Subject: Six-turn sail winch servo for model yachts

Hello,

We make fittings for radio-controlled yachts. Our customers need a winch that hauls the sheets of a one-metre class boat and drops into an ordinary servo tray. Please design a standard-size sail winch servo with plastic gears. We expect to build 30,000 a year.

The shaft turns six turns end to end. At 6 V it must give 0.6 N·m at stall and 500°/s unloaded, and carry 0.2 N·m for long spells. Our drum is 25 mm across, so at stall the line pulls sideways with 48 N near the shaft's tip. A gust can drag the holding drum with 0.9 N·m. The line should return to within 3 mm, and the servo must know its position at switch-on.

The tray opening is 41 × 20.7 mm, with four 4.7 mm mounting holes on 50.5 × 9.3 mm. There is 30 mm of depth below the tray and 6 mm beyond the opening at the lead end. The shaft sits on the centreline, 10.1 mm from that end of the body. Total height may be 48 mm, and mass 55 g with the lead.

The drum fits the 25-tooth, 5.9 mm spline and takes a 3 mm thread-forming screw. Its cup is held by four 2 mm screws on a 16.5 mm circle round the shaft, seated 2.5 mm below the tip.

The receiver supplies 4.8 to 6 V and pulses of 1 to 2 ms through the usual three-socket plug at 2.54 mm pitch. Please keep the average draw at stall under 1.2 A. The servo lives in damp air inside the hull, at 0 to 40 °C, but not under water.

We mould our own plastics, in open-and-shut tools with one slide at most. Assembly is by hand, with small presses. Owners should be able to change gears with a screwdriver. Works cost must stay below 9 US dollars.

Regards,
Purchasing

## Design

## What the sheet does to the shaft

On a 25 mm drum, 0.6 N·m is 0.6 / 0.0125 = 48 N of line, and six turns take in 6 × π × 25 = 471 mm. The long-term load is a third of that, 16 N.

The line pulls above the case, so the shaft bends as well as turns. The gust of 0.9 N·m is 1.5 times stall, or 72 N of line, and sets the tooth strength.

Heights below are measured from the base. The tabs' underside is at 27 mm.

## Four choices that fix the layout

| Question | Chosen | Alternative, and why it loses |
|---|---|---|
| Reading six turns | Single-turn potentiometer behind a 12:1 reducer | A multi-turn potentiometer is usually about 20 mm long; board to deck is 13.1 mm. It also costs more. A sensor that counts turns loses count if the drum moves with the power off. |
| Gear stages | Four | Three need about 5.25:1 each. With 8:42 teeth on a 16 mm wheel the module drops from 0.8 to 0.38, and root stress at the same face width rises from about 64 to 135 MPa. |
| Second gear's axis | Almost over the motor's, 0.6 mm away | Beside the motor pinion, the pin's boss needs 2.0 + 1.7 = 3.7 mm of offset. The wheel would reach 8.1 + 3.7 = 11.8 mm from the centreline; the wall is at 8.9 mm. |
| Output support | Two ball bearings | In a plain upper bore, 108 N × 0.2 friction × 3 mm = 65 N·mm, over a tenth of the stall torque. |

The cost limit keeps the motor brushed: 17 mm across, 18 mm long, 13,000 rpm, 6.9 mN·m and 1.75 A at stall. It stands upright, which keeps its shaft parallel to the spur gears. Laid across the case it would not fit: with its end bosses it is 20 mm long, and the bay is 17.9 mm wide.

## From 5 mN·m to 0.6 N·m

The controller holds the motor to 1.3 A, or 5.1 mN·m. The train is 49/11 × 39/9 × 24/8 × 20/8 = 145:1, so the output gets 5.1 × 145 × 0.82 for friction = 0.6 N·m. Without the limit the teeth would see about a third more.

The motor's resistance is 6 / 1.75 = 3.43 Ω. Holding 1.3 A takes 4.46 V, or 74% duty at 6 V, so the supply then gives about 1 A.

| Stage | Module | Meshing face | Tooth force at stall | Root stress (estimate) |
|---|---|---|---|---|
| Motor to first | 0.3 | 1.2 mm | 3 N | 28 MPa |
| First to second | 0.4 | 1.9 mm | 11 N | 50 MPa |
| Second to third | 0.6 | 2.9 mm | 35 N | 68 MPa |
| Third to output | 0.8 | 5.2 mm | 75 N | 64 MPa |

The last three stages have 25° teeth with full root rounds, for thick roots on pinions of eight and nine teeth. The 17.2 mm output wheel nearly fills the 17.8 mm well.

## A bell over the motor pinion

The first and third gears share the middle pin, and all power gears lie on the centreline. The second gear then sits where the motor pinion comes through the deck. A turret moulded on the deck bridges the pinion, opens toward the first gear and carries the far pin. The second gear is bell-shaped and covers the turret.

## Holding the shaft against the line

The bearings are 6 × 10 × 2.5 mm in the top cover and 5 × 8 × 2 mm in the deck, 15.55 mm apart between centres. The line puts 48 × 20.9 / 15.55 = 65 N on the upper one. The tooth load of 75 / cos 25° = 83 N adds up to 43 N, which makes the 108 N above.

The outer rings are pressed into full-round seats 0.03 mm smaller. The journals are 0.02 mm loose in the inner rings, so the gear lifts out by hand.

## Six turns on one sweep of the track

A pinion under the output drives an idler (10:30), and that drives the potentiometer (10:40). Six turns become 2,160 / 12 = 180° of a 270° track. That leaves 45° at each end, or 1.5 turns of overrun that can still be read.

The potentiometer and idler sit on a small carrier. The idler's pin locates it in the deck, because that socket and the bearing seat lie in one piece and set the 6 mm gear centres. One post in a slot stops the carrier turning. The other post and both screws have about 0.4 mm of room, so mould scatter does not bind them.

## Materials and tools

At 30,000 a year moulds pay for themselves. Every moulded gear and case piece pulls straight from an open-and-shut tool; only the grommet uses a slide.

| Pieces | Material | Process, and what it asks |
|---|---|---|
| Middle case, two covers | PA6-GF30 | Injection moulded; 0.5° draft on the outer side walls, the middle case's screw channels cored from both ends |
| Output and second gear | PA6-GF30 | Moulded from a central sprue, then drilled or reamed |
| Third gear | PBT-GF30 | The same; a different plastic from both its mates |
| First gear, feedback gears, carrier | Acetal | Moulded; the bores of the first gear and the idler are then reamed |
| Motor pinion | Brass C360 | Turned and hobbed |
| Three pins | Stainless 420 | Headed, hardened, ground |
| Control board | FR4 | Etched, parts reflowed on one side |
| Grommet | TPE | Moulded |
| Insulating pad, label | PET film | Die cut |

Motor, potentiometer, bearings, screws and plug are bought.

## Lead and wires

The lead leaves at the lower seam through a grommet that the case squeezes by 0.4 mm. Two wires run to the motor. The potentiometer's three wires lie in a loop, so the board can lift out.

## Building it, and changing a gear

1. Motor with pinion goes in from below, then the feedback unit; both are screwed from above.
2. Lower bearing and two gear pins are pressed into the deck.
3. First gear, second gear, output shaft with its feedback pinion, then third gear.
4. Top cover with the upper bearing. Its four guides enter 1 mm before it meets the pins.
5. Board and grommet, bottom cover, and four 2 × 30 mm screws from below.

To change a gear, the owner takes off the drum, takes the servo out of its tray, removes the four case screws and lifts the top cover; the bottom cover is then loose too. No power gear is pressed on, except the motor's pinion. A spare output gear has to come with its feedback pinion fitted.

## Check against the brief

| Target | Verdict |
|---|---|
| 0.6 N·m at stall | 0.6 N·m by calculation, with no margin if friction takes more than 18%; to be tested |
| 500°/s | 13,000 / 145 gives 90 rpm, or 538°/s, before friction in the gears; a winding for 12,000 rpm would give only 497°/s. 500°/s needs 12,083 rpm, so the unloaded gears may take (13,000 − 12,083) / 13,000 × 6.9 = 0.5 mN·m; to be tested |
| 0.2 N·m for long spells | About 0.43 A and 0.43² × 3.43 = 0.63 W of heat in the motor; to be tested |
| 48 N side pull | The line alone bends the upper journal at about 13 MPa, or 19 MPa in a gust. With the torque, the spline's root sees about 35 MPa, or 53 MPa in a gust; its notches are still to be reckoned in. Spline, bearings and top cover to be tested |
| 0.9 N·m gust | Last stage about 96 MPa; damp glass-filled nylon breaks at 100 to 110. The first gear's acetal pinion is also near yield. Repeated gusts leave no margin, so these faces must get wider before release; the height limit leaves 4.5 mm. Then to be tested |
| Six turns; position at switch-on | The sensor covers them within the readable track; control program still to be written |
| Line within 3 mm | About 8° of play, or 1.7 mm, estimated. 3 mm is 13.8°, so potentiometer and controller may add 5.8°, or 0.48° at the wiper; to be tested |
| Tray, holes, shaft position | Met: body 40.5 × 20.2 mm, holes 4.7 mm on 50.5 × 9.3 mm, shaft 10.1 mm from the lead end |
| 30 mm below tray, 48 mm high | Met: 27 and 43.5 mm |
| 6 mm beyond the opening | Met by the sizes: the grommet reaches 2.8 mm, which leaves the lead 3.2 mm to turn aside, and its wires are 1.1 mm thick. A nose 2 mm longer would leave only 1.2 mm. The short one gives the wires less support, and the servo must be tipped in lead end first; both to be tested |
| Spline, drum screw, cup | Met: 5.9 mm spline, 2.4 mm hole; four bosses with 1.7 mm holes, 2.5 mm below the tip |
| 55 g | 45 to 50 g, estimated; samples to be weighed |
| 4.8 to 6 V, pulses, plug | Plug met; control program still to be written |
| Under 1.2 A | About 1 A at 6 V by calculation. At 4.8 V, holding 1.3 A in the motor would take 1.3 × 4.46 / 4.8 = 1.21 A from the supply. The controller therefore also holds duty times motor current to 1.1 A. That leaves the motor √(1.1 × 4.8 / 3.43) = 1.24 A, and the shaft 0.58 N·m, at 4.8 V; to be tested |
| Damp, 0 to 40 °C | To be tested; seams are unsealed, so bearings and case screws are stainless, at some extra cost, as plain steel would rust. The motor and carrier screws must be stainless too, and the board needs a lacquer; neither is specified yet |
| One slide at most; hand assembly | Met: one slide, for the grommet; all pieces go in straight from above or below |
| Gear change with a screwdriver | Met for the four plastic power gears; missed for the motor's brass pinion and the potentiometer's gear, which are pressed on. Question to the buyer: may those two be left to a workshop? If not, motor and pinion must become one spare and the feedback unit another, each with a plug on its wires; room for the plugs has to be found, and the model has none |
| 9 dollars | Not costed; the brushed motor, single-turn potentiometer and simple tools serve it |

These weak spots stay open:

- There is no slip clutch, so a hard snatch can strip teeth. I must ask the buyer whether snatches exceed 0.9 N·m; if so, a clutch has to be added.
- There is no brake, so a loaded drum can unwind without power. More than 1.5 turns past either end, the position can no longer be read. The fitting instructions therefore say: "With the sheet fully let out, leave no more than half a turn of line on the drum." The rest is kept in hand, as the drum still swings on a little once the line is off.
- The top cover's two pin sockets have only 0.02 mm of room. Some covers may bind, so I will measure the first mouldings and, if need be, fit thicker core pins.
- The case is thick where a carrier pad joins a corner post, and may show a sink mark there. If the first mouldings do, that spot must be cored out from below.

Next:

1. Order sample motors with this winding and measure their speed, torque and draw.
2. Put the questions on pressed gears and snatches to the buyer; release waits for the motors, the answers, the control program, the costing, and the changes and tests above.

design.py (build123d, millimetres) builds the pieces and their assembly, and ends with product, the parts list, where each made piece names the folder of its shop programs. Its other words: bodies: what moves as one, the first standing still; joins: how the copies of a body hold; joints: a tree, each at 0 in the pose drawn; couples: gears, screws, belts and cables; cables: drawn only; order: each copy with the way it comes from, and how far; show: about six seconds of the product at work; stands: false if it is held, hung or bolted down; mounted: what a wall, door or bench holds; yearly: how many are made in a year; spec: the ratings, loads, sizes and flows of such a product; drives: what moves each axis; tools: tool points with their payload. Part 1 of 2:

FILE: design.py
"""Six-turn sail winch servo of standard size, with plastic gears.

Sizes are in the servo's own frame: X across the case, Y along it toward the lead, Z up the shaft from the base.
"""
from collections import namedtuple
from math import acos, cos, hypot, radians, sin, tan, pi

from build123d import *


# Case; it fits the 41 x 20.7 tray opening of a standard RC servo
LENGTH, WIDTH, CORNER_R = 40.5, 20.2, 0.6
LOWER_SEAM, UPPER_SEAM, SHOULDER, HOOD_TOP = 5.5, 27, 35.5, 37.7
COLLAR_TOP, RING_TOP, BOSS_TOP, SPLINE_TOP = 39, 39.3, 41, 43.5
DRAFT = 0.5  # the side walls lean in from the upper seam
WALL, RIM, FLOOR = 1.2, 0.95, 1.2  # round the gears, at the lower seam, in floor and ceiling
EDGE_R, EDGE_BREAK = 0.25, 0.1
LEAD_IN, SMALL_LEAD_IN, BORE_LEAD_IN = 0.3, 0.2, 0.15  # at seats, at pins and guides, in gears
INSIDE_R, ROOM_R = 0.3, 0.6  # at the floors and in the corners of rooms
SEAM_INSET = (UPPER_SEAM - LOWER_SEAM) * tan(radians(DRAFT))
LOW_W, LOW_L = WIDTH - 2 * SEAM_INSET, LENGTH - 2 * SEAM_INSET
BAY_W, BAY_L = LOW_W - 2 * RIM, LOW_L - 2 * RIM

# Fits, on the diameter. Whatever carries load bears all round; what is pressed is also shut in, so nothing hangs on its grip alone
SLIP, SNUG = 0.1, 0.02  # loose: at guides, posts and pilots; at the output's journals and the pins' upper ends
RUN = 0.04  # a pin is this much under its gear's reamed bore
PRESS, PIN_PRESS = 0.03, 0.015  # tight: at the outer rings and in acetal; at the pins' feet in the deck, which more would split
CRUSH, CRUSH_RIB_W = 0.1, 0.25  # narrow ribs that give, only round the potentiometer's bush and shaft
END_PLAY, THRUST_GAP = 0.15, 0.05  # the whole float along each axis, and the part of it that lies under each gear

# Top cover
TAB_SPAN, TAB_T, TAB_R = 58.4, 2.5, 2
TAB_HOLE, TAB_HOLES_X, TAB_HOLES_Y = 4.7, 9.3, 50.5
NOTCH_R, NOTCH_DEPTH, NOTCH_BLEND = 3.2, 1.5, 2
SHOULDER_BEVEL = 0.45
HOOD_R, HOOD_LEAN = 10.15, 4
HOOD_FOOT_W, HOOD_TOP_W, HOOD_FOOT_END, HOOD_TOP_END = 19, 17.6, -17.2, -14.8
HOOD_EDGE_R, HOOD_CORNER_R, HOOD_WAIST_R = 0.5, 1, 3
COLLAR_D, COLLAR_ROOT_R, RING_D, SHAFT_HOLE = 13.2, 0.4, 11.2, 6.4
BOSS_D, BOSS_HOLE, BOSS_CIRCLE, BOSS_WEB = 3.5, 1.7, 16.5, 2.4  # for the four screws of the drum's cup
BOSS_HOLE_DEPTH = 3.8
LABEL_W, LABEL_L, LABEL_R, LABEL_T, LABEL_Y = 16, 12, 1.5, 0.15, -8.2
RECESS_W, RECESS_L, RECESS_R, RECESS_Y = 16.5, 13, 0.7, -7.9
HOOD_ROOM_W, HOOD_ROOM_END = 16.2, -14.2
GUIDE_W, GUIDE_L, GUIDE_H, GUIDE_R = 1, 1.4, 3.3, 0.4  # four guides line the cover up 1 before it meets the pins

# Bottom cover
BASE_BEVEL_H, BASE_BEVEL_W = 3.3, 0.9
RELIEF_H, RELIEF_R, HEAD_SEAT, HEAD_SEAT_R = 1.5, 2.9, 2.5, 1.95
LEDGE, LEDGE_W, MOTOR_GAP, FLANGE_NOTCH = 3.2, 0.2, 0.2, 7.4
LIP_T, LIP_PLAY, SIDE_LIP_Y, SHORT_LIP_W = 0.8, 0.1, (-2, 14.8), 1

# Case screws, thread-forming, and their channels
SCREW_INSET, CASE_SCREW_D, CASE_SCREW_L, CASE_SCREW_HEAD = 2.3, 2, 30, (3.5, 1.3)  # pan head of JIS size
POST_R, SCREW_CLEAR, SCREW_PILOT, PILOT_TOP = 2.2, 2.4, 1.7, 33.8
SCREWS_X, SCREWS_Y = WIDTH - 2 * SCREW_INSET, LENGTH - 2 * SCREW_INSET

# Gearing: involutes, pinions shifted out and wheels in by the same amount. The power train is 145:1.
# In modules: the shift, what comes off each tooth for backlash, and the room over each tip. Root stresses include the notch
Stage = namedtuple("Stage", "module pinion wheel angle shift thinning room")
MOTOR_STAGE = Stage(0.3, 11, 49, 20, 0.35, 0.1, 0.25)  # 3 N and 28 MPa at stall
FIRST_STAGE = Stage(0.4, 9, 39, 25, 0.25, 0.08, 0.2)  # 11 N and 50 MPa at stall
SECOND_STAGE = Stage(0.6, 8, 24, 25, 0.25, 0.05, 0.15)  # 35 N and 68 MPa at stall
LAST_STAGE = Stage(0.8, 8, 20, 25, 0.25, 0.05, 0.15)  # 75 N and 64 MPa at stall, 96 MPa when the line overhauls the motor
IDLER_STAGE = Stage(0.3, 10, 30, 20, 0.35, 0.05, 0.25)
POT_STAGE = IDLER_STAGE._replace(wheel=40)  # 12:1 in all, so six turns sweep 180 degrees
TIP_TRIM = 0.08  # modules off each pinion's tip
IDLER_ANGLE, POT_ANGLE = -52, 138  # output to idler, idler to potentiometer
TURNS = 6


def centres(stage):
    return stage.module * (stage.pinion + stage.wheel) / 2


def ratio(stage):
    return stage.wheel / stage.pinion


def polar(r, degrees):
    return Vector(r * cos(radians(degrees)), r * sin(radians(degrees)))


# Axes
OUTPUT = Vector(0, (LENGTH - WIDTH) / 2)
MIDDLE = OUTPUT - Vector(0, centres(LAST_STAGE))
FAR = MIDDLE - Vector(0, centres(SECOND_STAGE))
MOTOR = MIDDLE - Vector(0, centres(MOTOR_STAGE))
IDLER = OUTPUT + polar(centres(IDLER_STAGE), IDLER_ANGLE)
POT = IDLER + polar(centres(POT_STAGE), POT_ANGLE)

# Deck and pins
DECK_UNDER, DECK_TOP = 20.6, 22.6
MIDDLE_BORE, FAR_BORE, IDLER_BORE = 1.8, 1.5, 1  # of the gears
MIDDLE_PIN_D, FAR_PIN_D, IDLER_PIN_D = (d - RUN for d in (MIDDLE_BORE, FAR_BORE, IDLER_BORE))
PIN_TOP, MIDDLE_PIN_L, FAR_PIN_L = 36.9, 15.8, 11.7
IDLER_PIN_L, IDLER_PIN_FOOT, PIN_CHAMFER = 6.5, 14.1, 0.15
PIN_BOSS_D, FAR_BOSS_D = 3.8, 3.4
TURRET_D, TURRET_CEILING, TURRET_STEP, TURRET_GAP = 7.4, 24.7, 25.7, 0.25  # bridges the motor pinion
RIB_T, RIB_H, SIDE_RIB_Y, END_RIBS_X = 1.1, 1.2, -1, 4.4  # the board lies under these

# Power gears: the heights of their faces. With all end play taken up, 0.25 is still left between any two that overlap
DECK_GAP, FACE_GAP = 0.3, 0.5
FIRST_WHEEL_W, SECOND_WHEEL_W, THIRD_WHEEL_W, THIRD_PINION_W, OUTPUT_WHEEL_W = 1.2, 1.9, 2.9, 5.7, 5.8
FIRST_FOOT = DECK_TOP + DECK_GAP
SECOND_FOOT = FIRST_FOOT + FIRST_WHEEL_W + FACE_GAP
THIRD_FOOT = SECOND_FOOT + SECOND_WHEEL_W + FACE_GAP
THIRD_STEP = THIRD_FOOT + THIRD_PINION_W
GEARS_TOP = THIRD_STEP + THIRD_WHEEL_W
MOTOR_PINION_Z = (22.7, 24.4)
THRUST_HUB_D, THRUST_HUB_H = 2.8, 0.15  # on the first gear, under the third
BELL_D, BELL_TOP, BELL_WALL, STEM_D = 10.2, 28.8, 1.1, 6.4
FIRST_RECESS, THIRD_RECESS = (4.4, 0.4), (9.6, 1)  # diameter and depth; the pins' bosses reach into them
OUTPUT_FOOT, OUTPUT_WHEEL_TOP = DECK_UNDER - 0.2, THIRD_STEP - FACE_GAP
OUTPUT_HUB_D, OUTPUT_RIM_D, OUTPUT_WEB = 6.8, 10, 2.1

# Output shaft; the spline is the 25-tooth standard of RC servos
SPLINE_D, SPLINE_ROOT, SPLINE_TEETH = 5.9, 5.5, 25
DRUM_SCREW_HOLE = 2.4
LOWER_SHAFT_D = 6.2
Bearing = namedtuple("Bearing", "bore outside width ring shoulder z")
UPPER_BEARING, LOWER_BEARING = Bearing(6, 10, 2.5, 0.6, 6.5, 35.9), Bearing(5, 8, 2, 0.45, 5.7, DECK_UNDER)  # MR106 and MR85
SEAT_WALL, SEAT_LIP, SEAT_RELIEF = 1.2, 0.9, 0.1  # the relief clears the inner ring

# Feedback unit
KEY_D, KEY_FLAT, KEY_L = 2, 0.65, 4.5  # shank of the feedback pinion
KEY_MOUTH, KEY_SOCKET = 2.4, 4.8  # depths of its socket: the round part, and the whole
FEEDBACK_PINION_FOOT, TOOTH_LEAD_IN = 18, 0.5
IDLER_Z = (16, 18, 19.4)  # pinion, then wheel
POT_GEAR_Z, POT_HUB_D, POT_RIBS_Y = (14.8, 16.3, 17.6), 5, 1.2  # hub, then wheel
CARRIER_Z, CARRIER_MARGIN, CARRIER_ARM_W, IDLER_BOSS_D = (13.4, 14.6), 0.6, 3.9, 3
CARRIER_POSTS = NEAR_POST, FAR_POST = Vector(6.6, 13), Vector(-6.6, 2.2)  # near to and far from the idler's pin
CARRIER_FLOAT = 0.4  # room along the far post's slot, round the near post and round both screws (ISO 273 coarse)
CARRIER_POST_D, CARRIER_POST_TOP, CARRIER_PILOT, CARRIER_PILOT_DEPTH = 3.4, 20.1, 1.3, 5.6
POST_PAD_D, POST_PAD_FOOT = 5.5, 18  # the posts enter their seats 1 before the idler's pin meets the deck
HOOK_W, HOOK_T, HOOK_BARB, HOOK_NOSE, HOOK_GAP = 2.4, 0.85, 0.45, 0.8, 0.1
WINDOW_W, WINDOW_L = 2.8, 1.1  # over each barb
POT_D, POT_H, POT_BUSH_D, POT_SHAFT_D, POT_FLATS = 12, 4, 5, 3, 2.2
POT_LUG_D, POT_LUG_X, POT_TAG_PITCH, POT_TAG_END, POT_TAG_Z = 1.2, -4.3, 2, 7, 10.6
PAD_D, PAD_T = 10, 0.25
SMALL_SCREW_D, SMALL_CLEAR, MOTOR_SCREW_L, CARRIER_SCREW_L = 1.6, 1.8, 4, 6
MOTOR_SCREW_HEAD, CARRIER_SCREW_HEAD, HEAD_WELL = (3.2, 1.3), (3, 1.3), 1.4

# Motor
MOTOR_D, MOTOR_L, MOTOR_BOSS_D, MOTOR_BOSS_H = 17, 18, 5, 1
MOTOR_SEAT = MOTOR_BOSS_D + SLIP / 2
MOTOR_SHAFT_D, KNURL_D, KNURL_L, KNURL_RIDGES = 1.5, 1.54, 2, 9  # the pinion is reamed to the shaft's size
MOTOR_SCREWS_X, MOTOR_THREAD_DEPTH, MOTOR_TAGS_X, MOTOR_TAG_H = 11, 3, 11, 1.1

# Board
BOARD_Z, BOARD_T, BOARD_W, BOARD_Y, BOARD_GAP = 6.7, 0.8, 17.5, (-1.8, 18.8), 0.25
LEAD_PADS = [Vector(x, 13.4) for x in (-1.8, 0, 1.8)]  # signal, supply, ground
MOTOR_PADS = [Vector(x, 0.4) for x in (-6.8, 6.8)]
POT_PADS = [Vector(7, POT.Y + k * POT_TAG_PITCH) for k in (-1, 0, 1)]
PAD_HOLE, BOARD_PLAY = 0.7, 0.2

# Grommet, lead and plug
LEAD_Z, WIRE_D = 4.6, 1.1
MOTOR_WIRE_D, POT_WIRE_D = 0.9, 0.6
NECK_W, NECK_H, SQUEEZE = 5.2, 2 * (LEAD_Z - LEDGE), 0.4  # the slot squeezes the rubber round the wires by 21 to 24 %
SLOT_W, SLOT_Z = NECK_W - SQUEEZE, (LEDGE + SQUEEZE / 2, LEDGE + NECK_H - SQUEEZE / 2)
INNER_FLANGE_W, INNER_FLANGE_H, INNER_FLANGE_T = 7, 3.3, 0.9
FLANGE_W, FLANGE_H, FLANGE_R, FLANGE_Y = 7.8, 5.4, 1.4, (20.4, 21.5)
NOSE_ROOT, NOSE_TIP, NOSE_END = (5.4, 3), (4.6, 2.3), 23.3  # short, so that the lead can turn aside within 6 of the tray's opening
PLUG_L, PLUG_W, PLUG_T, PLUG_PITCH = 14, 7.9, 2.7, 2.54  # JR plug of RC receivers

ON_FLOOR = (Align.CENTER, Align.CENTER, Align.MIN)


def tip_radius(stage, pinion):
    return stage.module * (stage.pinion / 2 + 1 + stage.shift - TIP_TRIM if pinion else stage.wheel / 2 + 1 - stage.shift)


def teeth(stage, pinion, toward, z):
    """The outline of a stage's pinion or wheel at height z: a pinion turns a tooth toward its mate, a wheel a gap."""
    m, count, shift = (stage.module, stage.pinion, stage.shift) if pinion else (stage.module, stage.wheel, -stage.shift)
    alpha, pitch, step = radians(stage.angle), m * count / 2, 360 / count
    depth = (1 if pinion else 1 - TIP_TRIM) - shift  # how far the mate's tips reach under the pitch circle, in modules
    base, tip, root = pitch * cos(alpha), tip_radius(stage, pinion), pitch - m * (depth + stage.room)
    foot = hypot(base, max(pitch * sin(alpha) - m * depth / sin(alpha), 0))  # the involute ends here, and a full round joins the flanks
    thickness = m * (pi / 2 + 2 * shift * tan(alpha) - stage.thinning)

    def point(r, middle, side):
        roll = acos(min(base / r, 1))
        half = thickness / (2 * pitch) + tan(alpha) - alpha - tan(roll) + roll
        return polar(r, middle + side * half * 180 / pi)

    edges = []
    for k in range(count):
        a = toward + step * (k if pinion else k + 0.5)
        for side in (-1, 1):
            edges.append(Edge.make_three_point_arc(*(point(r, a, side) for r in (foot, foot + 0.4 * (tip - foot), tip))))
        edges.append(Edge.make_three_point_arc(point(tip, a, -1), polar(tip, a), point(tip, a, 1)))
        edges.append(Edge.make_three_point_arc(point(foot, a, 1), polar(root, a + step / 2), point(foot, a + step, -1)))
    outline = Face(Wire(edges))
    return Pos(0, 0, z) * (outline if outline.normal_at().Z > 0 else -outline)


def half_section(points):
    """A face through (radius, z) points, to be revolved about Z."""
    return Face(Wire.make_polygon([(r, 0, z) for r, z in points]))


def socket(d, mouth, floor, lead=LEAD_IN, draft=0):
    """The room of a round hole from its mouth, which has a lead-in, to its floor."""
    way, r = (1 if floor > mouth else -1), d / 2
    end = r - abs(floor - mouth) * tan(radians(draft))
    return Solid.revolve(half_section([(0, mouth), (r + lead, mouth), (r, mouth + way * lead), (end, floor), (0, floor)]), 360, Axis.Z)


def bore(d, low, high, lead=BORE_LEAD_IN):
    """The room of a through hole with a lead-in at each end."""
    r = d / 2
    return Solid.revolve(half_section([(0, low), (r + lead, low), (r, low + lead), (r, high - lead), (r + lead, high), (0, high)]), 360, Axis.Z)


def gear_bore(d, gate, end):
    """The room of a gear's reamed bore: a countersink takes the sprue away at one face, and the other has a moulded lead-in."""
    way, r = (1 if end > gate else -1), d / 2
    return Solid.revolve(half_section([(0, gate), (r + LEAD_IN, gate), (r, gate + way * LEAD_IN),
                                       (r, end - way * BORE_LEAD_IN), (r + BORE_LEAD_IN, end), (0, end)]), 360, Axis.Z)


def ribbed_socket(d, mouth, floor):
    """The room of a hole whose six crush ribs grip a bush of size d."""
    with BuildSketch(level(mouth)) as gaps:
        Circle((d + SLIP) / 2)
        with PolarLocations(d / 2, 6):
            Rectangle(4 * CRUSH, CRUSH_RIB_W, mode=Mode.SUBTRACT)
    return socket(d - CRUSH, mouth, floor, SMALL_LEAD_IN + SLIP / 2).fuse(Solid.extrude(gaps.face(), (0, 0, floor - mouth)))


def level(z):
    return Plane.XY.offset(z)


def extrude_drafted(amount, angle=DRAFT, mode=Mode.ADD, end_r=0):
    """Extrudes the last sketch along Z, its walls leaning in by the draft angle; end_r rounds the far edges, such as a pocket's floor."""
    plain, pull = extrude(amount=amount, mode=Mode.PRIVATE), 1 if amount > 0 else -1
    neutral = Plane(origin=(0, 0, plain.vertices().sort_by(Axis.Z, reverse=pull < 0)[0].Z), z_dir=(0, 0, pull))
    for solid in plain.solids():
        solid = solid.draft([f for f in solid.faces() if abs(f.normal_at().Z) < 0.5], neutral, angle)
        add(solid.fillet(end_r, solid.edges().group_by(Axis.Z, reverse=pull < 0)[-1]) if end_r else solid, mode=mode)


def ribbon():
    """The section of the three joined wires."""
    with BuildSketch() as section:
        with GridLocations(WIRE_D, 0, 3, 1):
            Circle(WIRE_D / 2 + 0.005)
        Rectangle(2 * WIRE_D, 0.7 * WIRE_D)
    return section.sketch


def corner_posts(r, mode=Mode.SUBTRACT):
    """In the open sketch: the four corners of the case, out to r round each screw."""
    with GridLocations(WIDTH, LENGTH, 2, 2):
        RectangleRounded(2 * (SCREW_INSET + r), 2 * (SCREW_INSET + r), r, mode=mode)


def sharp_corners(sketch):
    """The vertices at which a sketch's outline has a corner."""
    edges = sketch.edges()
    ways = lambda v: [e.tangent_at(t) for e in edges for t in (0, 1) if (e.position_at(t) - Vector(v)).length < 1e-4]
    return [v for v in sketch.vertices() if abs(ways(v)[0].dot(ways(v)[1])) < 0.999]


def make_top_cover():
    """PA6-GF30; the origin lies in the upper seam."""
    shoulder, hood, collar, ring, boss = (z - UPPER_SEAM for z in (SHOULDER, HOOD_TOP, COLLAR_TOP, RING_TOP, BOSS_TOP))
    hood_root, seat = shoulder - SHOULDER_BEVEL, UPPER_BEARING.z - UPPER_SEAM
    with BuildPart() as cover:
        # Body with its bevelled shoulder
        with BuildSketch():
            RectangleRounded(WIDTH, LENGTH, CORNER_R)
        extrude_drafted(shoulder)
        chamfer(cover.edges().group_by(Axis.Z)[-1], SHOULDER_BEVEL)
        # Gear hood: round about the shaft, straight over the gears, blended at its waist, corners and edge
        with BuildPart() as dome:
            for z, width, end in ((hood_root, HOOD_FOOT_W, HOOD_FOOT_END), (hood, HOOD_TOP_W, HOOD_TOP_END)):
                with BuildSketch(level(z)):
                    with Locations((0, end)):
                        Rectangle(width, OUTPUT.Y - end, align=(Align.CENTER, Align.MIN))
            loft(ruled=True)
            with BuildSketch(level(hood_root)):
                with Locations(OUTPUT):
                    Circle(HOOD_R)
            extrude_drafted(hood - hood_root, HOOD_LEAN)
            rising = lambda y0, y1: dome.edges().filter_by_position(Axis.Z, shoulder, hood - 1).filter_by_position(Axis.Y, y0, y1)
            fillet(rising(HOOD_FOOT_END, HOOD_TOP_END), HOOD_CORNER_R)
            fillet(rising(0, OUTPUT.Y - 1), HOOD_WAIST_R)
            fillet(dome.edges().group_by(Axis.Z)[-1], HOOD_EDGE_R)
        with BuildSketch():
            RectangleRounded(WIDTH, LENGTH, CORNER_R)
        extrude_drafted(boss, mode=Mode.INTERSECT)
        # Mounting tabs
        with BuildPart() as plate:
            with BuildSketch() as tabs:
                RectangleRounded(WIDTH, TAB_SPAN, TAB_R)
                with GridLocations(0, TAB_SPAN + 2 * (NOTCH_R - NOTCH_DEPTH), 1, 2):
                    Circle(NOTCH_R, mode=Mode.SUBTRACT)
                fillet(sharp_corners(tabs), NOTCH_BLEND)
            extrude_drafted(TAB_T)
            fillet(plate.edges().group_by(Axis.Z)[-1], EDGE_R)
            with GridLocations(TAB_HOLES_X, TAB_HOLES_Y, 2, 2):
                add(socket(TAB_HOLE, TAB_T, 0, EDGE_BREAK, DRAFT), mode=Mode.SUBTRACT)
        # Collar, ring and the four cup bosses
        with BuildSketch(level(hood)) as collar_plan:
            with Locations(OUTPUT):
                Circle(COLLAR_D / 2)
                with PolarLocations(0, 2, angular_range=180):
                    Rectangle(BOSS_CIRCLE, BOSS_WEB)
            fillet([v for v in collar_plan.vertices() if abs((Vector(v.X, v.Y) - OUTPUT).length - COLLAR_D / 2) < 0.01], 0.5)
        extrude_drafted(collar - hood, 1)
        fillet(cover.faces().filter_by(Plane.XY).sort_by(Axis.Z)[-2].inner_wires()[0].edges(), COLLAR_ROOT_R)
        fillet(cover.edges().group_by(Axis.Z)[-1], EDGE_R)
        with BuildSketch(level(collar)):
            with Locations(OUTPUT):
                Circle(RING_D / 2)
        extrude_drafted(ring - collar, 20)
        with BuildSketch(level(hood_root)):
            with Locations(OUTPUT), PolarLocations(BOSS_CIRCLE / 2, 4):
                Circle(BOSS_D / 2)
        extrude_drafted(boss - hood_root)
        fillet(cover.edges().group_by(Axis.Z)[-1], EDGE_R)
        with Locations(OUTPUT), PolarLocations(BOSS_CIRCLE / 2, 4):
            add(socket(BOSS_HOLE, boss, boss - BOSS_HOLE_DEPTH, EDGE_BREAK, DRAFT), mode=Mode.SUBTRACT)
        # Recess for the label
        with BuildSketch(level(hood)):
            with Locations((0, RECESS_Y)):
                RectangleRounded(RECESS_W, RECESS_L, RECESS_R)
        extrude(amount=-LABEL_T, mode=Mode.SUBTRACT)
        # Room for the gears
        with BuildSketch() as room:
            Rectangle(WIDTH - 2 * WALL, LENGTH - 2 * WALL)
            corner_posts(POST_R)
            with GridLocations(WIDTH, LENGTH, 2, 2):
                Rectangle(2 * (WALL + GUIDE_W + SLIP), 2 * (SCREW_INSET + POST_R + GUIDE_L + SLIP), mode=Mode.SUBTRACT)
            fillet(sharp_corners(room), GUIDE_R)
        extrude_drafted(shoulder - FLOOR, mode=Mode.SUBTRACT, end_r=INSIDE_R)
        with BuildSketch(level(shoulder - FLOOR)) as hood_room:
            with Locations((0, HOOD_ROOM_END)):
                Rectangle(HOOD_ROOM_W, OUTPUT.Y - HOOD_ROOM_END, align=(Align.CENTER, Align.MIN))
            with Locations(OUTPUT):
                Circle(HOOD_ROOM_W / 2)
            fillet(sharp_corners(hood_room), 1)
        extrude_drafted(hood - WALL - shoulder + FLOOR, 2, mode=Mode.SUBTRACT, end_r=INSIDE_R)
        # Seat of the upper bearing: the outer ring is pressed in up to a shoulder
        stop = seat + UPPER_BEARING.width
        with BuildSketch(level(hood - WALL)):
            with Locations(OUTPUT):
                Circle(UPPER_BEARING.outside / 2 + SEAT_WALL)
        extrude_drafted(seat - (hood - WALL), 2)
        with Locations(OUTPUT):
            add(socket(UPPER_BEARING.outside - PRESS, seat, stop), mode=Mode.SUBTRACT)
            with Locations((0, 0, stop)):
                Cylinder(UPPER_BEARING.outside / 2 - UPPER_BEARING.ring, SEAT_RELIEF, align=ON_FLOOR, mode=Mode.SUBTRACT)
                Cylinder(SHAFT_HOLE / 2, boss, align=ON_FLOOR, mode=Mode.SUBTRACT)
        # Sockets of the two gear pins
        for at, d, boss_d, face in ((MIDDLE, MIDDLE_PIN_D, PIN_BOSS_D, GEARS_TOP - THIRD_RECESS[1] + END_PLAY - 2 * THRUST_GAP),
                                    (FAR, FAR_PIN_D, FAR_BOSS_D, GEARS_TOP + END_PLAY - THRUST_GAP)):
            mouth = face - UPPER_SEAM
            with BuildSketch(level(hood - WALL)):
                with Locations(at):
                    Circle(boss_d / 2)
            extrude_drafted(mouth - (hood - WALL), 2)
            with Locations(at):
                add(socket(d + SNUG, mouth, PIN_TOP + END_PLAY - UPPER_SEAM, BORE_LEAD_IN), mode=Mode.SUBTRACT)
        # Guides that enter the gear well between its walls and posts, and pilot holes of the case screws
        with BuildSketch():
            with GridLocations(WIDTH - 2 * WALL - SLIP - GUIDE_W, SCREWS_Y - 2 * POST_R - SLIP - GUIDE_L, 2, 2):
                RectangleRounded(GUIDE_W, GUIDE_L, GUIDE_R)
        extrude_drafted(-GUIDE_H)
        chamfer(cover.edges().group_by(Axis.Z)[0], SMALL_LEAD_IN)
        with GridLocations(SCREWS_X, SCREWS_Y, 2, 2):
            add(socket(SCREW_PILOT, 0, PILOT_TOP - UPPER_SEAM, SMALL_LEAD_IN), mode=Mode.SUBTRACT)
    return cover.part


def make_middle_case():
    """PA6-GF30; the origin lies in the lower seam."""
    top, deck, under = (z - LOWER_SEAM for z in (UPPER_SEAM, DECK_TOP, DECK_UNDER))
    with BuildPart() as case:
        with BuildSketch(level(top)):
            RectangleRounded(WIDTH, LENGTH, CORNER_R)
        extrude_drafted(-top)
        # Gear well above the deck
        with BuildSketch(level(top)) as well:
            Rectangle(WIDTH - 2 * WALL, LENGTH - 2 * WALL)
            corner_posts(POST_R)
            fillet(sharp_corners(well), GUIDE_R)
        extrude_drafted(deck - top, mode=Mode.SUBTRACT, end_r=INSIDE_R)
        # Motor bay and board bay under it, with a curved wall between them
        with BuildSketch() as motor_bay:
            with Locations(MOTOR):
                Circle(BAY_W / 2)
                Rectangle(BAY_W, BAY_L / 2 + MOTOR.Y, align=(Align.CENTER, Align.MAX))
            corner_posts(POST_R)
            fillet(sharp_corners(motor_bay), ROOM_R)
        extrude_drafted(under, mode=Mode.SUBTRACT, end_r=INSIDE_R)
        with BuildSketch() as board_bay:
            with Locations(MOTOR):
                Rectangle(BAY_W, BAY_L / 2 - MOTOR.Y, align=(Align.CENTER, Align.MIN))
                Circle(BAY_W / 2 + RIM, mode=Mode.SUBTRACT)
            corner_posts(POST_R)
            fillet(sharp_corners(board_bay), ROOM_R)
        extrude_drafted(under, mode=Mode.SUBTRACT, end_r=INSIDE_R)
        # Four ribs that stop the board, rooted in the middle of the walls
        rib = RIB_H + RIM / 2
        with BuildSketch(level(under)):
            with Locations((0, SIDE_RIB_Y)), GridLocations(BAY_W + RIM - rib, 0, 2, 1):
                Rectangle(rib, RIB_T)
            with Locations((0, (BAY_L + RIM - rib) / 2)), GridLocations(END_RIBS_X, 0, 2, 1):
                Rectangle(RIB_T, rib)
        extrude_drafted(BOARD_Z + BOARD_T - DECK_UNDER)
        # Turret over the motor pinion, open toward the first gear; it carries the far pin
        turret_top = BELL_TOP - BELL_WALL - THRUST_GAP - LOWER_SEAM
        for d, z in ((TURRET_D, TURRET_STEP - LOWER_SEAM), (FAR_BOSS_D, turret_top)):
            with BuildSketch(level(deck)):
                with Locations(FAR):
                    Circle(d / 2)
            extrude_drafted(z - deck, 1)
        with BuildSketch(level(turret_top)):
            with Locations(MIDDLE):
                Circle(tip_radius(MOTOR_STAGE, False) + TURRET_GAP)
        extrude_drafted(deck - turret_top, mode=Mode.SUBTRACT)
        with Locations(FAR):
            add(socket(FAR_PIN_D - PIN_PRESS, turret_top, PIN_TOP - FAR_PIN_L - LOWER_SEAM, BORE_LEAD_IN), mode=Mode.SUBTRACT)
        with Locations(MOTOR):
            add(socket(MOTOR_SEAT, under, TURRET_CEILING - LOWER_SEAM, draft=DRAFT), mode=Mode.SUBTRACT)
            with GridLocations(MOTOR_SCREWS_X, 0, 2, 1):
                add(socket(SMALL_CLEAR, deck, under, EDGE_BREAK), mode=Mode.SUBTRACT)
        # Boss of the middle pin
        boss_top = FIRST_FOOT + FIRST_RECESS[1] - THRUST_GAP - LOWER_SEAM
        with BuildSketch(level(deck)):
            with Locations(MIDDLE):
                Circle(PIN_BOSS_D / 2)
        extrude_drafted(boss_top - deck, 2)
        with Locations(MIDDLE):
            add(socket(MIDDLE_PIN_D - PIN_PRESS, boss_top, PIN_TOP - MIDDLE_PIN_L - LOWER_SEAM, BORE_LEAD_IN), mode=Mode.SUBTRACT)
        # Seat of the lower bearing and socket of the idler's pin
        idler_mouth = IDLER_Z[2] + END_PLAY - THRUST_GAP - LOWER_SEAM
        for at, d, z in ((OUTPUT, LOWER_BEARING.outside + 2 * SEAT_WALL, under - SEAT_LIP), (IDLER, IDLER_BOSS_D, idler_mouth)):
            with BuildSketch(level(under)):
                with Locations(at):
                    Circle(d / 2)
            extrude_drafted(z - under, 2)
        with Locations(OUTPUT):
            add(socket(LOWER_BEARING.outside - PRESS, deck, under, SMALL_LEAD_IN), mode=Mode.SUBTRACT)
            with Locations((0, 0, under - SEAT_LIP)):
                Cylinder(LOWER_BEARING.outside / 2 - LOWER_BEARING.ring, SEAT_LIP, align=ON_FLOOR, mode=Mode.SUBTRACT)
        with Locations(IDLER):
            add(socket(IDLER_PIN_D + SNUG, idler_mouth, IDLER_PIN_FOOT + IDLER_PIN_L + 2 * END_PLAY - LOWER_SEAM, SMALL_LEAD_IN), mode=Mode.SUBTRACT)
        # Pads for the carrier's posts
        with BuildSketch(level(under)):
            for at in CARRIER_POSTS:
                with Locations(at):
                    Circle(POST_PAD_D / 2)
                    Rectangle(POST_PAD_D / 2 + 0.2, POST_PAD_D, align=(Align.MIN if at.X > 0 else Align.MAX, Align.CENTER))
        extrude_drafted(POST_PAD_FOOT - DECK_UNDER, 1)
        # The idler's pin locates the carrier; a slot that points at the pin clocks it by the far post, and the near post only seats
        pad_foot, post_top = POST_PAD_FOOT - LOWER_SEAM, CARRIER_POST_TOP - LOWER_SEAM
        with BuildSketch(level(pad_foot)):
            with Locations(FAR_POST):
                SlotOverall(CARRIER_POST_D + CARRIER_FLOAT, CARRIER_POST_D + SLIP, rotation=Vector(1, 0).get_signed_angle(IDLER - FAR_POST, Vector(0, 0, 1)))
            with Locations(NEAR_POST):
                Circle((CARRIER_POST_D + CARRIER_FLOAT) / 2)
        extrude(amount=post_top - pad_foot, mode=Mode.SUBTRACT)
        pads = case.faces().filter_by(Plane.XY).filter_by_position(Axis.Z, pad_foot - 0.01, pad_foot + 0.01)
        chamfer([e for pad in pads for e in pad.inner_wires().edges()], SMALL_LEAD_IN)
        # Holes of the carrier's screws, and wells for their heads
        with Locations(*CARRIER_POSTS):
            add(socket(CARRIER_SCREW_HEAD[0] + CARRIER_FLOAT, deck, deck - HEAD_WELL, EDGE_BREAK), mode=Mode.SUBTRACT)
            add(socket(SMALL_SCREW_D + CARRIER_FLOAT, deck - HEAD_WELL, post_top, EDGE_BREAK), mode=Mode.SUBTRACT)
        # Screw channels, cored from both ends
        with GridLocations(SCREWS_X, SCREWS_Y, 2, 2):
            add(socket(SCREW_CLEAR, 0, top / 2, EDGE_BREAK, DRAFT), mode=Mode.SUBTRACT)
            add(socket(SCREW_CLEAR, top, top / 2, EDGE_BREAK, DRAFT), mode=Mode.SUBTRACT)
        # Upper part of the grommet's slot
        with Locations((0, BAY_L / 2)):
            Box(SLOT_W, 4 * RIM, SLOT_Z[1] - LOWER_SEAM, align=ON_FLOOR, mode=Mode.SUBTRACT)
    return case.part


def make_bottom_cover():
    """PA6-GF30; the origin lies in the base."""
    lip_x, lip_y = BAY_W / 2 - LIP_PLAY, BAY_L / 2 - LIP_PLAY
    room_w, room_l = 2 * (lip_x - LIP_T), 2 * (lip_y - LIP_T)
    with BuildPart() as cover:
        with BuildSketch(level(LOWER_SEAM)):
            RectangleRounded(LOW_W, LOW_L, CORNER_R - SEAM_INSET)
        extrude_drafted(-LOWER_SEAM)
        # Bevel all round the base
        for z, inset in ((0, BASE_BEVEL_W), (2 * BASE_BEVEL_H, -BASE_BEVEL_W)):
            with BuildSketch(level(z)):
                RectangleRounded(LOW_W - 2 * inset, LOW_L - 2 * inset, CORNER_R)
        loft(ruled=True, mode=Mode.INTERSECT)
        # Corners cut down for the screw heads
        for r, depth in ((RELIEF_R, RELIEF_H), (HEAD_SEAT_R, HEAD_SEAT)):
            with BuildSketch():
                corner_posts(r, Mode.ADD)
            extrude_drafted(depth, 2, mode=Mode.SUBTRACT)
        # Room, in two steps; it widens for the grommet's flange and the motor
        with BuildSketch(level(LOWER_SEAM)):
            Rectangle(room_w, room_l)
            corner_posts(POST_R)
            with Locations((0, BAY_L / 2)):
                Rectangle(FLANGE_NOTCH, 2 * INNER_FLANGE_T, align=(Align.CENTER, Align.MAX))
        extrude_drafted(LEDGE - LOWER_SEAM, mode=Mode.SUBTRACT)
        with BuildSketch(level(LEDGE)) as low_room:
            Rectangle(room_w - 2 * LEDGE_W, room_l - 2 * LEDGE_W)
            with GridLocations(SCREWS_X, SCREWS_Y, 2, 2):
                Circle(RELIEF_R + RIM, mode=Mode.SUBTRACT)
            fillet(sharp_corners(low_room), ROOM_R)
        extrude_drafted(FLOOR - LEDGE, 2, mode=Mode.SUBTRACT, end_r=INSIDE_R)
        with BuildSketch(level(LOWER_SEAM)):
            with Locations(MOTOR):
                Circle(MOTOR_D / 2 + MOTOR_GAP)
        extrude_drafted(DECK_UNDER - MOTOR_L - MOTOR_GAP - LOWER_SEAM, mode=Mode.SUBTRACT, end_r=ROOM_R)
        # Lips that enter the middle case; the two long ones keep the board under its ribs
        with BuildSketch(level(LOWER_SEAM)):
            with Locations((0, SIDE_LIP_Y[0])), GridLocations(2 * lip_x - LIP_T, 0, 2, 1):
                Rectangle(LIP_T, SIDE_LIP_Y[1] - SIDE_LIP_Y[0], align=(Align.CENTER, Align.MIN))
            with GridLocations(FLANGE_NOTCH + SHORT_LIP_W, 2 * lip_y - LIP_T, 2, 2):
                Rectangle(SHORT_LIP_W, LIP_T)
        extrude_drafted(BOARD_Z - BOARD_PLAY - LOWER_SEAM, 1)
        outer = [e for e in cover.edges().group_by(Axis.Z)[-1] if abs(e.center().X) > lip_x - 0.1 or abs(e.center().Y) > lip_y - 0.1]
        chamfer(outer, SMALL_LEAD_IN)
        # Slot of the grommet, and the screw holes
        with BuildSketch(Plane.XZ.offset(-BAY_L / 2)):
            Polygon((0, SLOT_Z[0]), (SLOT_W / 2, SLOT_Z[0]), (SLOT_W / 2, LOWER_SEAM - LEAD_IN), (NECK_W / 2, LOWER_SEAM), (0, LOWER_SEAM), align=None)
            mirror(about=Plane.YZ)
        extrude(amount=2 * RIM, both=True, mode=Mode.SUBTRACT)
        with GridLocations(SCREWS_X, SCREWS_Y, 2, 2):
            add(socket(SCREW_CLEAR, HEAD_SEAT, LOWER_SEAM, EDGE_BREAK, DRAFT), mode=Mode.SUBTRACT)
    return cover.part


def make_output_gear():
    """PA6-GF30: wheel, both journals and the spline in one; the origin lies in the lower end."""
    high, top = OUTPUT_WHEEL_TOP - OUTPUT_FOOT, SPLINE_TOP - OUTPUT_FOOT
    low, lower, upper = high - OUTPUT_WHEEL_W, LOWER_BEARING, UPPER_BEARING
    lower_stop, upper_stop = lower.z + lower.width - OUTPUT_FOOT, upper.z - END_PLAY - OUTPUT_FOOT
    spline_foot = upper.z + upper.width + SEAT_RELIEF - OUTPUT_FOOT
    with BuildPart() as gear:
        # Journals that slide into their rings by hand; the upper shoulder stands off its ring, so that the case never clamps the shaft
        r_low, r_up = (lower.bore - SNUG) / 2, (upper.bore - SNUG) / 2
        revolve(half_section([
            (0, 0), (r_low - SMALL_LEAD_IN, 0), (r_low, SMALL_LEAD_IN), (r_low, lower_stop), (lower.shoulder / 2, lower_stop),
            (LOWER_SHAFT_D / 2, lower_stop + LEAD_IN), (LOWER_SHAFT_D / 2 + 0.05, low), (upper.shoulder / 2 + 0.04, high), (upper.shoulder / 2, upper_stop),
            (r_up, upper_stop), (r_up, spline_foot - SEAT_RELIEF), (SPLINE_D / 2, spline_foot), (0, spline_foot)]), Axis.Z)
        extrude(teeth(LAST_STAGE, False, -90, low), amount=high - low)
        # Spline, with a bevel at its tip
        step = 180 / SPLINE_TEETH
        with BuildSketch(level(spline_foot)):
            with BuildLine():
                flank = (SPLINE_D + SPLINE_ROOT) / 4
                for k in range(2 * SPLINE_TEETH):
                    ThreePointArc(polar(flank, step * (k - 0.5)), polar((SPLINE_ROOT if k % 2 else SPLINE_D) / 2, step * k), polar(flank, step * (k + 0.5)))
            make_face()
        extrude(amount=top - spline_foot)
        revolve(half_section([(SPLINE_D / 2 - LEAD_IN, top), (SPLINE_D / 2 + LEAD_IN, top), (SPLINE_D / 2 + LEAD_IN, top - 2 * LEAD_IN)]), Axis.Z, mode=Mode.SUBTRACT)
        # A groove in each face leaves the web in the middle
        for z, way in ((low, 1), (high, -1)):
            with BuildSketch(level(z)):
                Circle(OUTPUT_RIM_D / 2)
                Circle(OUTPUT_HUB_D / 2, mode=Mode.SUBTRACT)
            extrude_drafted(way * (OUTPUT_WHEEL_W - OUTPUT_WEB) / 2, 2, mode=Mode.SUBTRACT, end_r=ROOM_R)
        # The drum screw's hole runs on down the shaft and keeps its wall even
        add(socket(DRUM_SCREW_HOLE, top, KEY_SOCKET, EDGE_BREAK, DRAFT), mode=Mode.SUBTRACT)
        # Socket of the feedback pinion: flatted inside, its mouth drilled where the sprue stood
        with BuildSketch():
            Circle(KEY_D / 2)
            split(bisect_by=Plane.YZ.offset(KEY_FLAT), keep=Keep.BOTTOM)
        extrude(amount=KEY_SOCKET, mode=Mode.SUBTRACT)
        add(socket(KEY_D, 0, KEY_MOUTH), mode=Mode.SUBTRACT)
    return gear.part


def make_first_gear():
    """Acetal: wheel below, pinion above"""
    top = THIRD_FOOT - THRUST_GAP - FIRST_FOOT
    recess_d, recess = FIRST_RECESS
    with BuildPart() as gear:
        extrude(teeth(MOTOR_STAGE, False, -90, 0), amount=FIRST_WHEEL_W)
        extrude(teeth(FIRST_STAGE, True, -90, FIRST_WHEEL_W), amount=top - THRUST_HUB_H - FIRST_WHEEL_W)
        Cylinder(THRUST_HUB_D / 2, top, align=ON_FLOOR)
        Cylinder(recess_d / 2, recess, align=ON_FLOOR, mode=Mode.SUBTRACT)
        add(gear_bore(MIDDLE_BORE, recess, top), mode=Mode.SUBTRACT)
    return gear.part


def make_second_gear():
    """PA6-GF30: its bell covers the turret and joins wheel and pinion"""
    bell, stem, top = (z - SECOND_FOOT for z in (BELL_TOP, THIRD_STEP - FACE_GAP, GEARS_TOP))
    with BuildPart() as gear:
        extrude(teeth(FIRST_STAGE, False, 90, 0), amount=SECOND_WHEEL_W)
        with BuildSketch(level(SECOND_WHEEL_W)):
            Circle(BELL_D / 2)
        extrude_drafted(bell - SECOND_WHEEL_W, 2, end_r=1.2)
        with BuildSketch(level(bell)):
            Circle(STEM_D / 2)
        extrude_drafted(stem - bell, 1)
        extrude(teeth(SECOND_STAGE, True, 90, stem), amount=top - stem)
        with BuildSketch():
            Circle(BELL_D / 2 - BELL_WALL)
        extrude_drafted(bell - BELL_WALL, 2, mode=Mode.SUBTRACT, end_r=ROOM_R)
        add(gear_bore(FAR_BORE, bell - BELL_WALL, top), mode=Mode.SUBTRACT)
    return gear.part


def make_third_gear():
    """PBT-GF30: pinion below, wheel above"""
    top = GEARS_TOP - THIRD_FOOT
    recess_d, recess = THIRD_RECESS
    with BuildPart() as gear:
        extrude(teeth(LAST_STAGE, True, 90, 0), amount=THIRD_PINION_W)
        extrude(teeth(SECOND_STAGE, False, -90, THIRD_PINION_W), amount=THIRD_WHEEL_W)
        with BuildSketch(level(top)):
            Circle(recess_d / 2)
        extrude_drafted(-recess, 2, mode=Mode.SUBTRACT, end_r=ROOM_R)
        add(gear_bore(MIDDLE_BORE, top - recess, 0), mode=Mode.SUBTRACT)
    return gear.part


def make_motor_pinion():
    """Brass, hobbed"""
    width = MOTOR_PINION_Z[1] - MOTOR_PINION_Z[0]
    with BuildPart() as pinion:
        extrude(teeth(MOTOR_STAGE, True, 0, 0), amount=width)
        add(socket(MOTOR_SHAFT_D, 0, width, PIN_CHAMFER), mode=Mode.SUBTRACT)
    return pinion.part


def make_feedback_pinion():
    """Acetal: its flatted shank is pressed into the output gear up to the teeth, whose ends are bevelled to find the idler's"""
    width, tip = OUTPUT_FOOT - FEEDBACK_PINION_FOOT, tip_radius(IDLER_STAGE, True)
    with BuildPart() as pinion:
        extrude(teeth(IDLER_STAGE, True, IDLER_ANGLE, 0), amount=width)
        revolve(half_section([(tip - TOOTH_LEAD_IN, 0), (tip + TOOTH_LEAD_IN, 0), (tip + TOOTH_LEAD_IN, 2 * TOOTH_LEAD_IN)]), Axis.Z, mode=Mode.SUBTRACT)
        with BuildSketch(level(width)):
            Circle((KEY_D + 2 * PRESS) / 2)
            split(bisect_by=Plane.YZ.offset(KEY_FLAT), keep=Keep.BOTTOM)
        extrude(amount=KEY_L)
        chamfer(pinion.edges().group_by(Axis.Z)[-1], SMALL_LEAD_IN)
    return pinion.part


def make_feedback_idler():
    """Acetal: pinion below, wheel above"""
    step, top = (z - IDLER_Z[0] for z in IDLER_Z[1:])
    with BuildPart() as gear:
        extrude(teeth(POT_STAGE, True, POT_ANGLE, 0), amount=step)
        extrude(teeth(IDLER_STAGE, False, IDLER_ANGLE + 180, step), amount=top - step)
        add(gear_bore(IDLER_BORE, top, 0), mode=Mode.SUBTRACT)
    return gear.part


def make_potentiometer_gear():
    """Acetal: pressed over the two flats of the potentiometer's shaft, down to its shoulder"""
    step, top = (z - POT_GEAR_Z[0] for z in POT_GEAR_Z[1:])
    with BuildPart() as gear:
        extrude(teeth(POT_STAGE, False, POT_ANGLE + 180, step), amount=top - step)
        with BuildSketch(level(step)):
            Circle(POT_HUB_D / 2)
        extrude_drafted(-step, 1)
        with BuildSketch():
            Circle((POT_SHAFT_D - CRUSH) / 2)
            Rectangle(POT_FLATS - CRUSH, POT_HUB_D, mode=Mode.INTERSECT)
        extrude(amount=top, mode=Mode.SUBTRACT)
        chamfer(gear.faces().sort_by(Axis.Z)[0].inner_wires()[0].edges(), SMALL_LEAD_IN)
        # The bore is eased but for two crush ribs on each flat and one on each round
        with BuildSketch():
            Circle((POT_SHAFT_D + SLIP) / 2)
            Rectangle(POT_FLATS + SLIP, POT_HUB_D, mode=Mode.INTERSECT)
            with GridLocations(POT_FLATS, POT_RIBS_Y, 2, 2):
                Rectangle(4 * CRUSH, CRUSH_RIB_W, mode=Mode.SUBTRACT)
            with GridLocations(0, POT_SHAFT_D, 1, 2):
                Rectangle(CRUSH_RIB_W, 4 * CRUSH, mode=Mode.SUBTRACT)
        extrude(amount=top, mode=Mode.SUBTRACT)
    return gear.part


def make_feedback_carrier():
    """Acetal: holds the potentiometer and the idler's pin; the origin lies on the potentiometer's axis"""
    plate, post_top, boss_top = (z - CARRIER_Z[0] for z in (CARRIER_Z[1], CARRIER_POST_TOP, IDLER_Z[0] - THRUST_GAP))
    posts, idler = [at - POT for at in CARRIER_POSTS], IDLER - POT
    hook, catch = POT_D / 2 + HOOK_GAP, -POT_H - END_PLAY
    with BuildPart() as carrier:
        with BuildSketch():
            Circle(POT_D / 2 + CARRIER_MARGIN)
            Rectangle(HOOK_W + 2 * HOOK_T, 2 * (hook + HOOK_T))
            for at in (*posts, idler):
                with Locations(Pos(at / 2) * Rot(0, 0, Vector(1, 0).get_signed_angle(at, Vector(0, 0, 1)))):
                    SlotCenterToCenter(at.length, CARRIER_ARM_W)
        extrude(amount=plate)
        # Posts, and the boss of the idler's pin
        with BuildSketch(level(plate)):
            with Locations(*posts):
                Circle(CARRIER_POST_D / 2 + (post_top - plate) * tan(radians(DRAFT)))
        extrude_drafted(post_top - plate)
        chamfer(carrier.edges().group_by(Axis.Z)[-1], SMALL_LEAD_IN)
        with BuildSketch(level(plate)):
            with Locations(idler):
                Circle(IDLER_BOSS_D / 2)
        extrude_drafted(boss_top - plate, 1)
        with Locations(*posts):
            add(socket(CARRIER_PILOT, post_top, post_top - CARRIER_PILOT_DEPTH, SMALL_LEAD_IN), mode=Mode.SUBTRACT)
        with Locations(idler):
            add(socket(IDLER_PIN_D - PRESS, boss_top, IDLER_PIN_FOOT - CARRIER_Z[0], BORE_LEAD_IN), mode=Mode.SUBTRACT)
        # The lug clocks the potentiometer; ribs grip its bush, so that it doesn't rock when the wiper turns back
        add(ribbed_socket(POT_BUSH_D, 0, plate), mode=Mode.SUBTRACT)
        with Locations((POT_LUG_X, 0)):
            add(socket(POT_LUG_D + SLIP, 0, plate, SMALL_LEAD_IN), mode=Mode.SUBTRACT)
        # Two snap hooks, each under a window through which the mould forms its barb
        with BuildSketch(Plane.YZ):
            Polygon((hook, 0), (hook - 0.05, catch), (hook - HOOK_BARB, catch), (hook - HOOK_BARB, catch - 0.15),
                    (hook, catch - HOOK_NOSE), (hook + HOOK_T - 0.06, catch - HOOK_NOSE), (hook + HOOK_T, 0), align=None)
            mirror(about=Plane.YZ)
        extrude(amount=HOOK_W / 2, both=True)
        with GridLocations(0, 2 * hook - WINDOW_L, 1, 2):
            Box(WINDOW_W, WINDOW_L, plate, align=ON_FLOOR, mode=Mode.SUBTRACT)
    return carrier.part


def pin(d, length):
    with BuildPart() as part:
        Cylinder(d / 2, length, align=ON_FLOOR)
        chamfer(part.edges().filter_by(GeomType.CIRCLE), PIN_CHAMFER)
    return part.part


def make_middle_pin():
    return pin(MIDDLE_PIN_D, MIDDLE_PIN_L)


def make_far_pin():
    return pin(FAR_PIN_D, FAR_PIN_L)


def make_idler_pin():
    return pin(IDLER_PIN_D, IDLER_PIN_L)

def make_grommet():
    """TPE; the origin lies on the lead, in the inner face of the wall."""
    across = lambda y: Plane(origin=(0, y - BAY_L / 2, 0), x_dir=(1, 0, 0), z_dir=(0, 1, 0))
    with BuildPart() as grommet:
        # Inner flange
        with Locations((0, 0, -NECK_H / 2)):
            Box(INNER_FLANGE_W, INNER_FLANGE_T, INNER_FLANGE_H, align=(Align.CENTER, Align.MAX, Align.MIN))
        # Neck, outer flange and tapered nose
        Box(NECK_W, FLANGE_Y[0] - BAY_L / 2, NECK_H, align=(Align.CENTER, Align.MIN, Align.CENTER))
        with BuildSketch(across(FLANGE_Y[0])):
            RectangleRounded(FLANGE_W, FLANGE_H, FLANGE_R)
        extrude(amount=FLANGE_Y[1] - FLANGE_Y[0])
        fillet([e for face in grommet.faces().filter_by(Plane.XZ).sort_by(Axis.Y)[-2:] for e in face.outer_wire().edges()], EDGE_R)
        for y, (width, height) in ((FLANGE_Y[1], NOSE_ROOT), (NOSE_END, NOSE_TIP)):
            with BuildSketch(across(y)):
                RectangleRounded(width, height, 0.4 * height)
        loft(ruled=True)
        fillet(grommet.edges().group_by(Axis.Y)[-1], EDGE_R)
        # Passage of the three wires; it grips them once the case squeezes the neck
        extrude(across(NOSE_END) * ribbon(), amount=BAY_L / 2 - INNER_FLANGE_T - NOSE_END, mode=Mode.SUBTRACT)
    return grommet.part


def make_control_board():
    """FR4, notched round the screw channels and the motor's wall"""
    with BuildPart() as board:
        with BuildSketch() as outline:
            with Locations((0, BOARD_Y[0])):
                Rectangle(BOARD_W, BOARD_Y[1] - BOARD_Y[0], align=(Align.CENTER, Align.MIN))
            with Locations(MOTOR):
                Circle(BAY_W / 2 + RIM + BOARD_GAP, mode=Mode.SUBTRACT)
            corner_posts(POST_R + BOARD_GAP)
            fillet(sharp_corners(outline), ROOM_R)
        extrude(amount=BOARD_T)
        with Locations(*LEAD_PADS, *MOTOR_PADS, *POT_PADS):
            Hole(PAD_HOLE / 2)
    return board.part


def make_label():
    with BuildPart() as label:
        with BuildSketch():
            RectangleRounded(LABEL_W, LABEL_L, LABEL_R)
        extrude(amount=LABEL_T)
    return label.part


def make_insulating_pad():
    """Film between the potentiometer's metal back and the board"""
    with BuildPart() as pad:
        Cylinder(PAD_D / 2, PAD_T, align=ON_FLOOR)
    return pad.part


def make_motor_can():
    """The origin lies in the front face"""
    with BuildPart() as motor:
        with Locations((0, 0, -MOTOR_L)):
            Cylinder(MOTOR_D / 2, MOTOR_L, align=ON_FLOOR)
        fillet(motor.edges().filter_by(GeomType.CIRCLE), 0.5)
        with Locations((0, 0, -MOTOR_L - MOTOR_BOSS_H)):
            Cylinder(MOTOR_BOSS_D / 2, MOTOR_L + 2 * MOTOR_BOSS_H, align=ON_FLOOR)
        chamfer(motor.edges().group_by(Axis.Z)[0] + motor.edges().group_by(Axis.Z)[-1], LEAD_IN)
        with Locations((0, 0, MOTOR_BOSS_H)):
            Hole(MOTOR_SHAFT_D / 2 + 0.02, MOTOR_L + MOTOR_BOSS_H)
        with GridLocations(MOTOR_SCREWS_X, 0, 2, 1):
            Hole(SMALL_SCREW_D / 2, MOTOR_THREAD_DEPTH)
        with Locations((0, 0, -MOTOR_L - MOTOR_TAG_H)), GridLocations(MOTOR_TAGS_X, 0, 2, 1):
            Box(1.5, 0.3, MOTOR_TAG_H, align=ON_FLOOR)
    return motor.part


def make_motor_shaft():
    """With a straight knurl for the pinion"""
    tip = MOTOR_PINION_Z[1] - DECK_UNDER
    with BuildPart() as shaft:
        with Locations((0, 0, END_PLAY - MOTOR_L)):
            Cylinder(MOTOR_SHAFT_D / 2, MOTOR_L - END_PLAY + tip - KNURL_L, align=ON_FLOOR)
        with Locations((0, 0, tip - KNURL_L)):
            Cylinder(KNURL_D / 2, KNURL_L, align=ON_FLOOR)
        chamfer(shaft.edges().group_by(Axis.Z)[-1], SMALL_LEAD_IN)
        with BuildSketch(level(tip)):
            with PolarLocations(KNURL_D / 2, KNURL_RIDGES):
                Circle(0.12)
        extrude(amount=-KNURL_L, mode=Mode.SUBTRACT)
    return shaft.part


def make_potentiometer_body():
    """The origin lies in the front face"""
    bush = CARRIER_Z[1] - CARRIER_Z[0]
    with BuildPart() as body:
        with Locations((0, 0, -POT_H)):
            Cylinder(POT_D / 2, POT_H, align=ON_FLOOR)
        chamfer(body.edges().group_by(Axis.Z)[-1], LEAD_IN)
        Cylinder(POT_BUSH_D / 2, bush, align=ON_FLOOR)
        with Locations((POT_LUG_X, 0)):
            Cylinder(POT_LUG_D / 2, bush - 0.2, align=ON_FLOOR)
        with Locations((0, 0, bush)):
            Hole(POT_SHAFT_D / 2 + 0.02, bush + POT_H - 1)
        with Locations((POT_TAG_END, 0, POT_TAG_Z - CARRIER_Z[0])), GridLocations(0, POT_TAG_PITCH, 1, 3):
            Box(2, 1, 0.3, align=(Align.MAX, Align.CENTER, Align.CENTER))
    return body.part


def make_potentiometer_shaft():
    shoulder, top = POT_GEAR_Z[0] - CARRIER_Z[0], POT_GEAR_Z[2] - 0.2 - CARRIER_Z[0]
    with BuildPart() as shaft:
        with Locations((0, 0, 1.05 - POT_H)):
            Cylinder(POT_SHAFT_D / 2, top + POT_H - 1.05, align=ON_FLOOR)
        chamfer(shaft.edges().group_by(Axis.Z)[-1], SMALL_LEAD_IN)
        with Locations((0, 0, shoulder)), GridLocations(POT_FLATS + 1, 0, 2, 1):
            Box(1, POT_SHAFT_D, top, align=ON_FLOOR, mode=Mode.SUBTRACT)
    return shaft.part


def inner_ring(bearing):
    with BuildPart() as ring:
        Cylinder(bearing.bore / 2 + bearing.ring, bearing.width, align=ON_FLOOR)
        add(bore(bearing.bore, 0, bearing.width, EDGE_BREAK), mode=Mode.SUBTRACT)
    return ring.part


def outer_ring(bearing):
    """The outer ring with the balls and cage, which lie back from its faces."""
    r, race, cage, w = bearing.outside / 2, bearing.outside / 2 - bearing.ring, bearing.bore / 2 + bearing.ring + 0.03, bearing.width
    with BuildPart() as ring:
        revolve(half_section([(race, 0), (r - 0.1, 0), (r, 0.1), (r, w - 0.1), (r - 0.1, w), (race, w),
                              (race, w - 0.3), (cage, w - 0.3), (cage, 0.3), (race, 0.3)]), Axis.Z)
    return ring.part


def make_upper_inner_ring():
    return inner_ring(UPPER_BEARING)


def make_upper_outer_ring():
    return outer_ring(UPPER_BEARING)


def make_lower_inner_ring():
    return inner_ring(LOWER_BEARING)


def make_lower_outer_ring():
    return outer_ring(LOWER_BEARING)


def pan_screw(d, length, head, point):
    """A pan head screw with a cross recess; the origin lies under the head."""
    head_d, head_h = head
    with BuildPart() as screw:
        Cylinder(head_d / 2, head_h, align=ON_FLOOR)
        fillet(screw.edges().group_by(Axis.Z)[-1], 0.55 * head_h)
        revolve(half_section([(0, 0), (d / 2, 0), (d / 2, point - length), (d / 2 - point / 2, -length), (0, -length)]), Axis.Z)
        with BuildSketch(level(head_h)):
            with PolarLocations(0, 2, angular_range=180):
                Rectangle(0.55 * head_d, 0.13 * head_d)
        extrude(amount=-0.6 * head_h, mode=Mode.SUBTRACT)
    return screw.part


def make_case_screw():
    return pan_screw(CASE_SCREW_D, CASE_SCREW_L, CASE_SCREW_HEAD, 0.3 * CASE_SCREW_D)


def make_carrier_screw():
    return pan_screw(SMALL_SCREW_D, CARRIER_SCREW_L, CARRIER_SCREW_HEAD, 0.8 * SMALL_SCREW_D)


def make_motor_screw():
    return pan_screw(SMALL_SCREW_D, MOTOR_SCREW_L, MOTOR_SCREW_HEAD, 0.2)


def make_plug():
    """Three sockets, keyed by two bevelled edges; the wires enter at the origin's end"""
    with BuildPart() as plug:
        Box(PLUG_L, PLUG_W, PLUG_T, align=(Align.MIN, Align.CENTER, Align.MIN))
        chamfer(plug.edges().filter_by(Axis.X).group_by(Axis.Z)[-1], 0.6)
        with GridLocations(0, PLUG_PITCH, 1, 3):
            with Locations((PLUG_L, 0, PLUG_T / 2)):
                Box(10, 0.9, 0.9, mode=Mode.SUBTRACT)
            with Locations((PLUG_L / 2, 0, PLUG_T)):
                Box(2.5, 1.4, 1, mode=Mode.SUBTRACT)
    return plug.part


STAND = Pos(0, 0, TAB_SPAN / 2) * Rot(90, 0, 0)
ABOVE, BELOW = [0, -1, 0], [0, 1, 0]


def place(at=Vector(), z=0):
    return STAND * Pos(at.X, at.Y, z)


def point(at, z):
    return list(place(at, z).position)


def way(x, y, z):
    return list(Vector(x, -z, y).normalized())


BEHIND = 50
BACK, SIDE = polar(1, BEHIND), polar(1, BEHIND - 90)


def behind(back, side, z):
    return BACK * back + SIDE * side + Vector(0, 0, z)


PLUG_AT, UP, ACROSS = Vector(6, -12.5), Vector(0, 0, 1), Vector(WIRE_D, 0)
LEAD_WAY = [  # middle of the ribbon, its heading, and the step from one wire to the next
    (Vector(point(Vector(0, BAY_L / 2 - INNER_FLANGE_T), LEAD_Z)), UP, ACROSS),
    (Vector(point(Vector(0, NOSE_END), LEAD_Z)), UP, ACROSS),
    (behind(1, -1, 68), behind(0.6, -0.45, 1), ACROSS),
    (behind(15, -4.5, 75), BACK, ACROSS),
    (behind(29, -0.6, 66), behind(0.6, 0.45, -1), ACROSS),
    (behind(34, 3, 53), behind(0.2, 0.15, -1), SIDE * WIRE_D),
    (behind(50, 2, 14), behind(0.7, -0.1, -1), SIDE * WIRE_D),
    (behind(77, 0, WIRE_D / 2), BACK, SIDE * WIRE_D),
    (behind(86, 9, WIRE_D / 2), SIDE, BACK * -WIRE_D),
    (behind(77, 18, WIRE_D / 2), -BACK, SIDE * -WIRE_D),
    (behind(6, 15, WIRE_D / 2), behind(-1, -0.35, 0), SIDE * -WIRE_D),
    (PLUG_AT + Vector(0, 0, PLUG_T / 2), Vector(0, -1), Vector(-PLUG_PITCH, 0)),
]
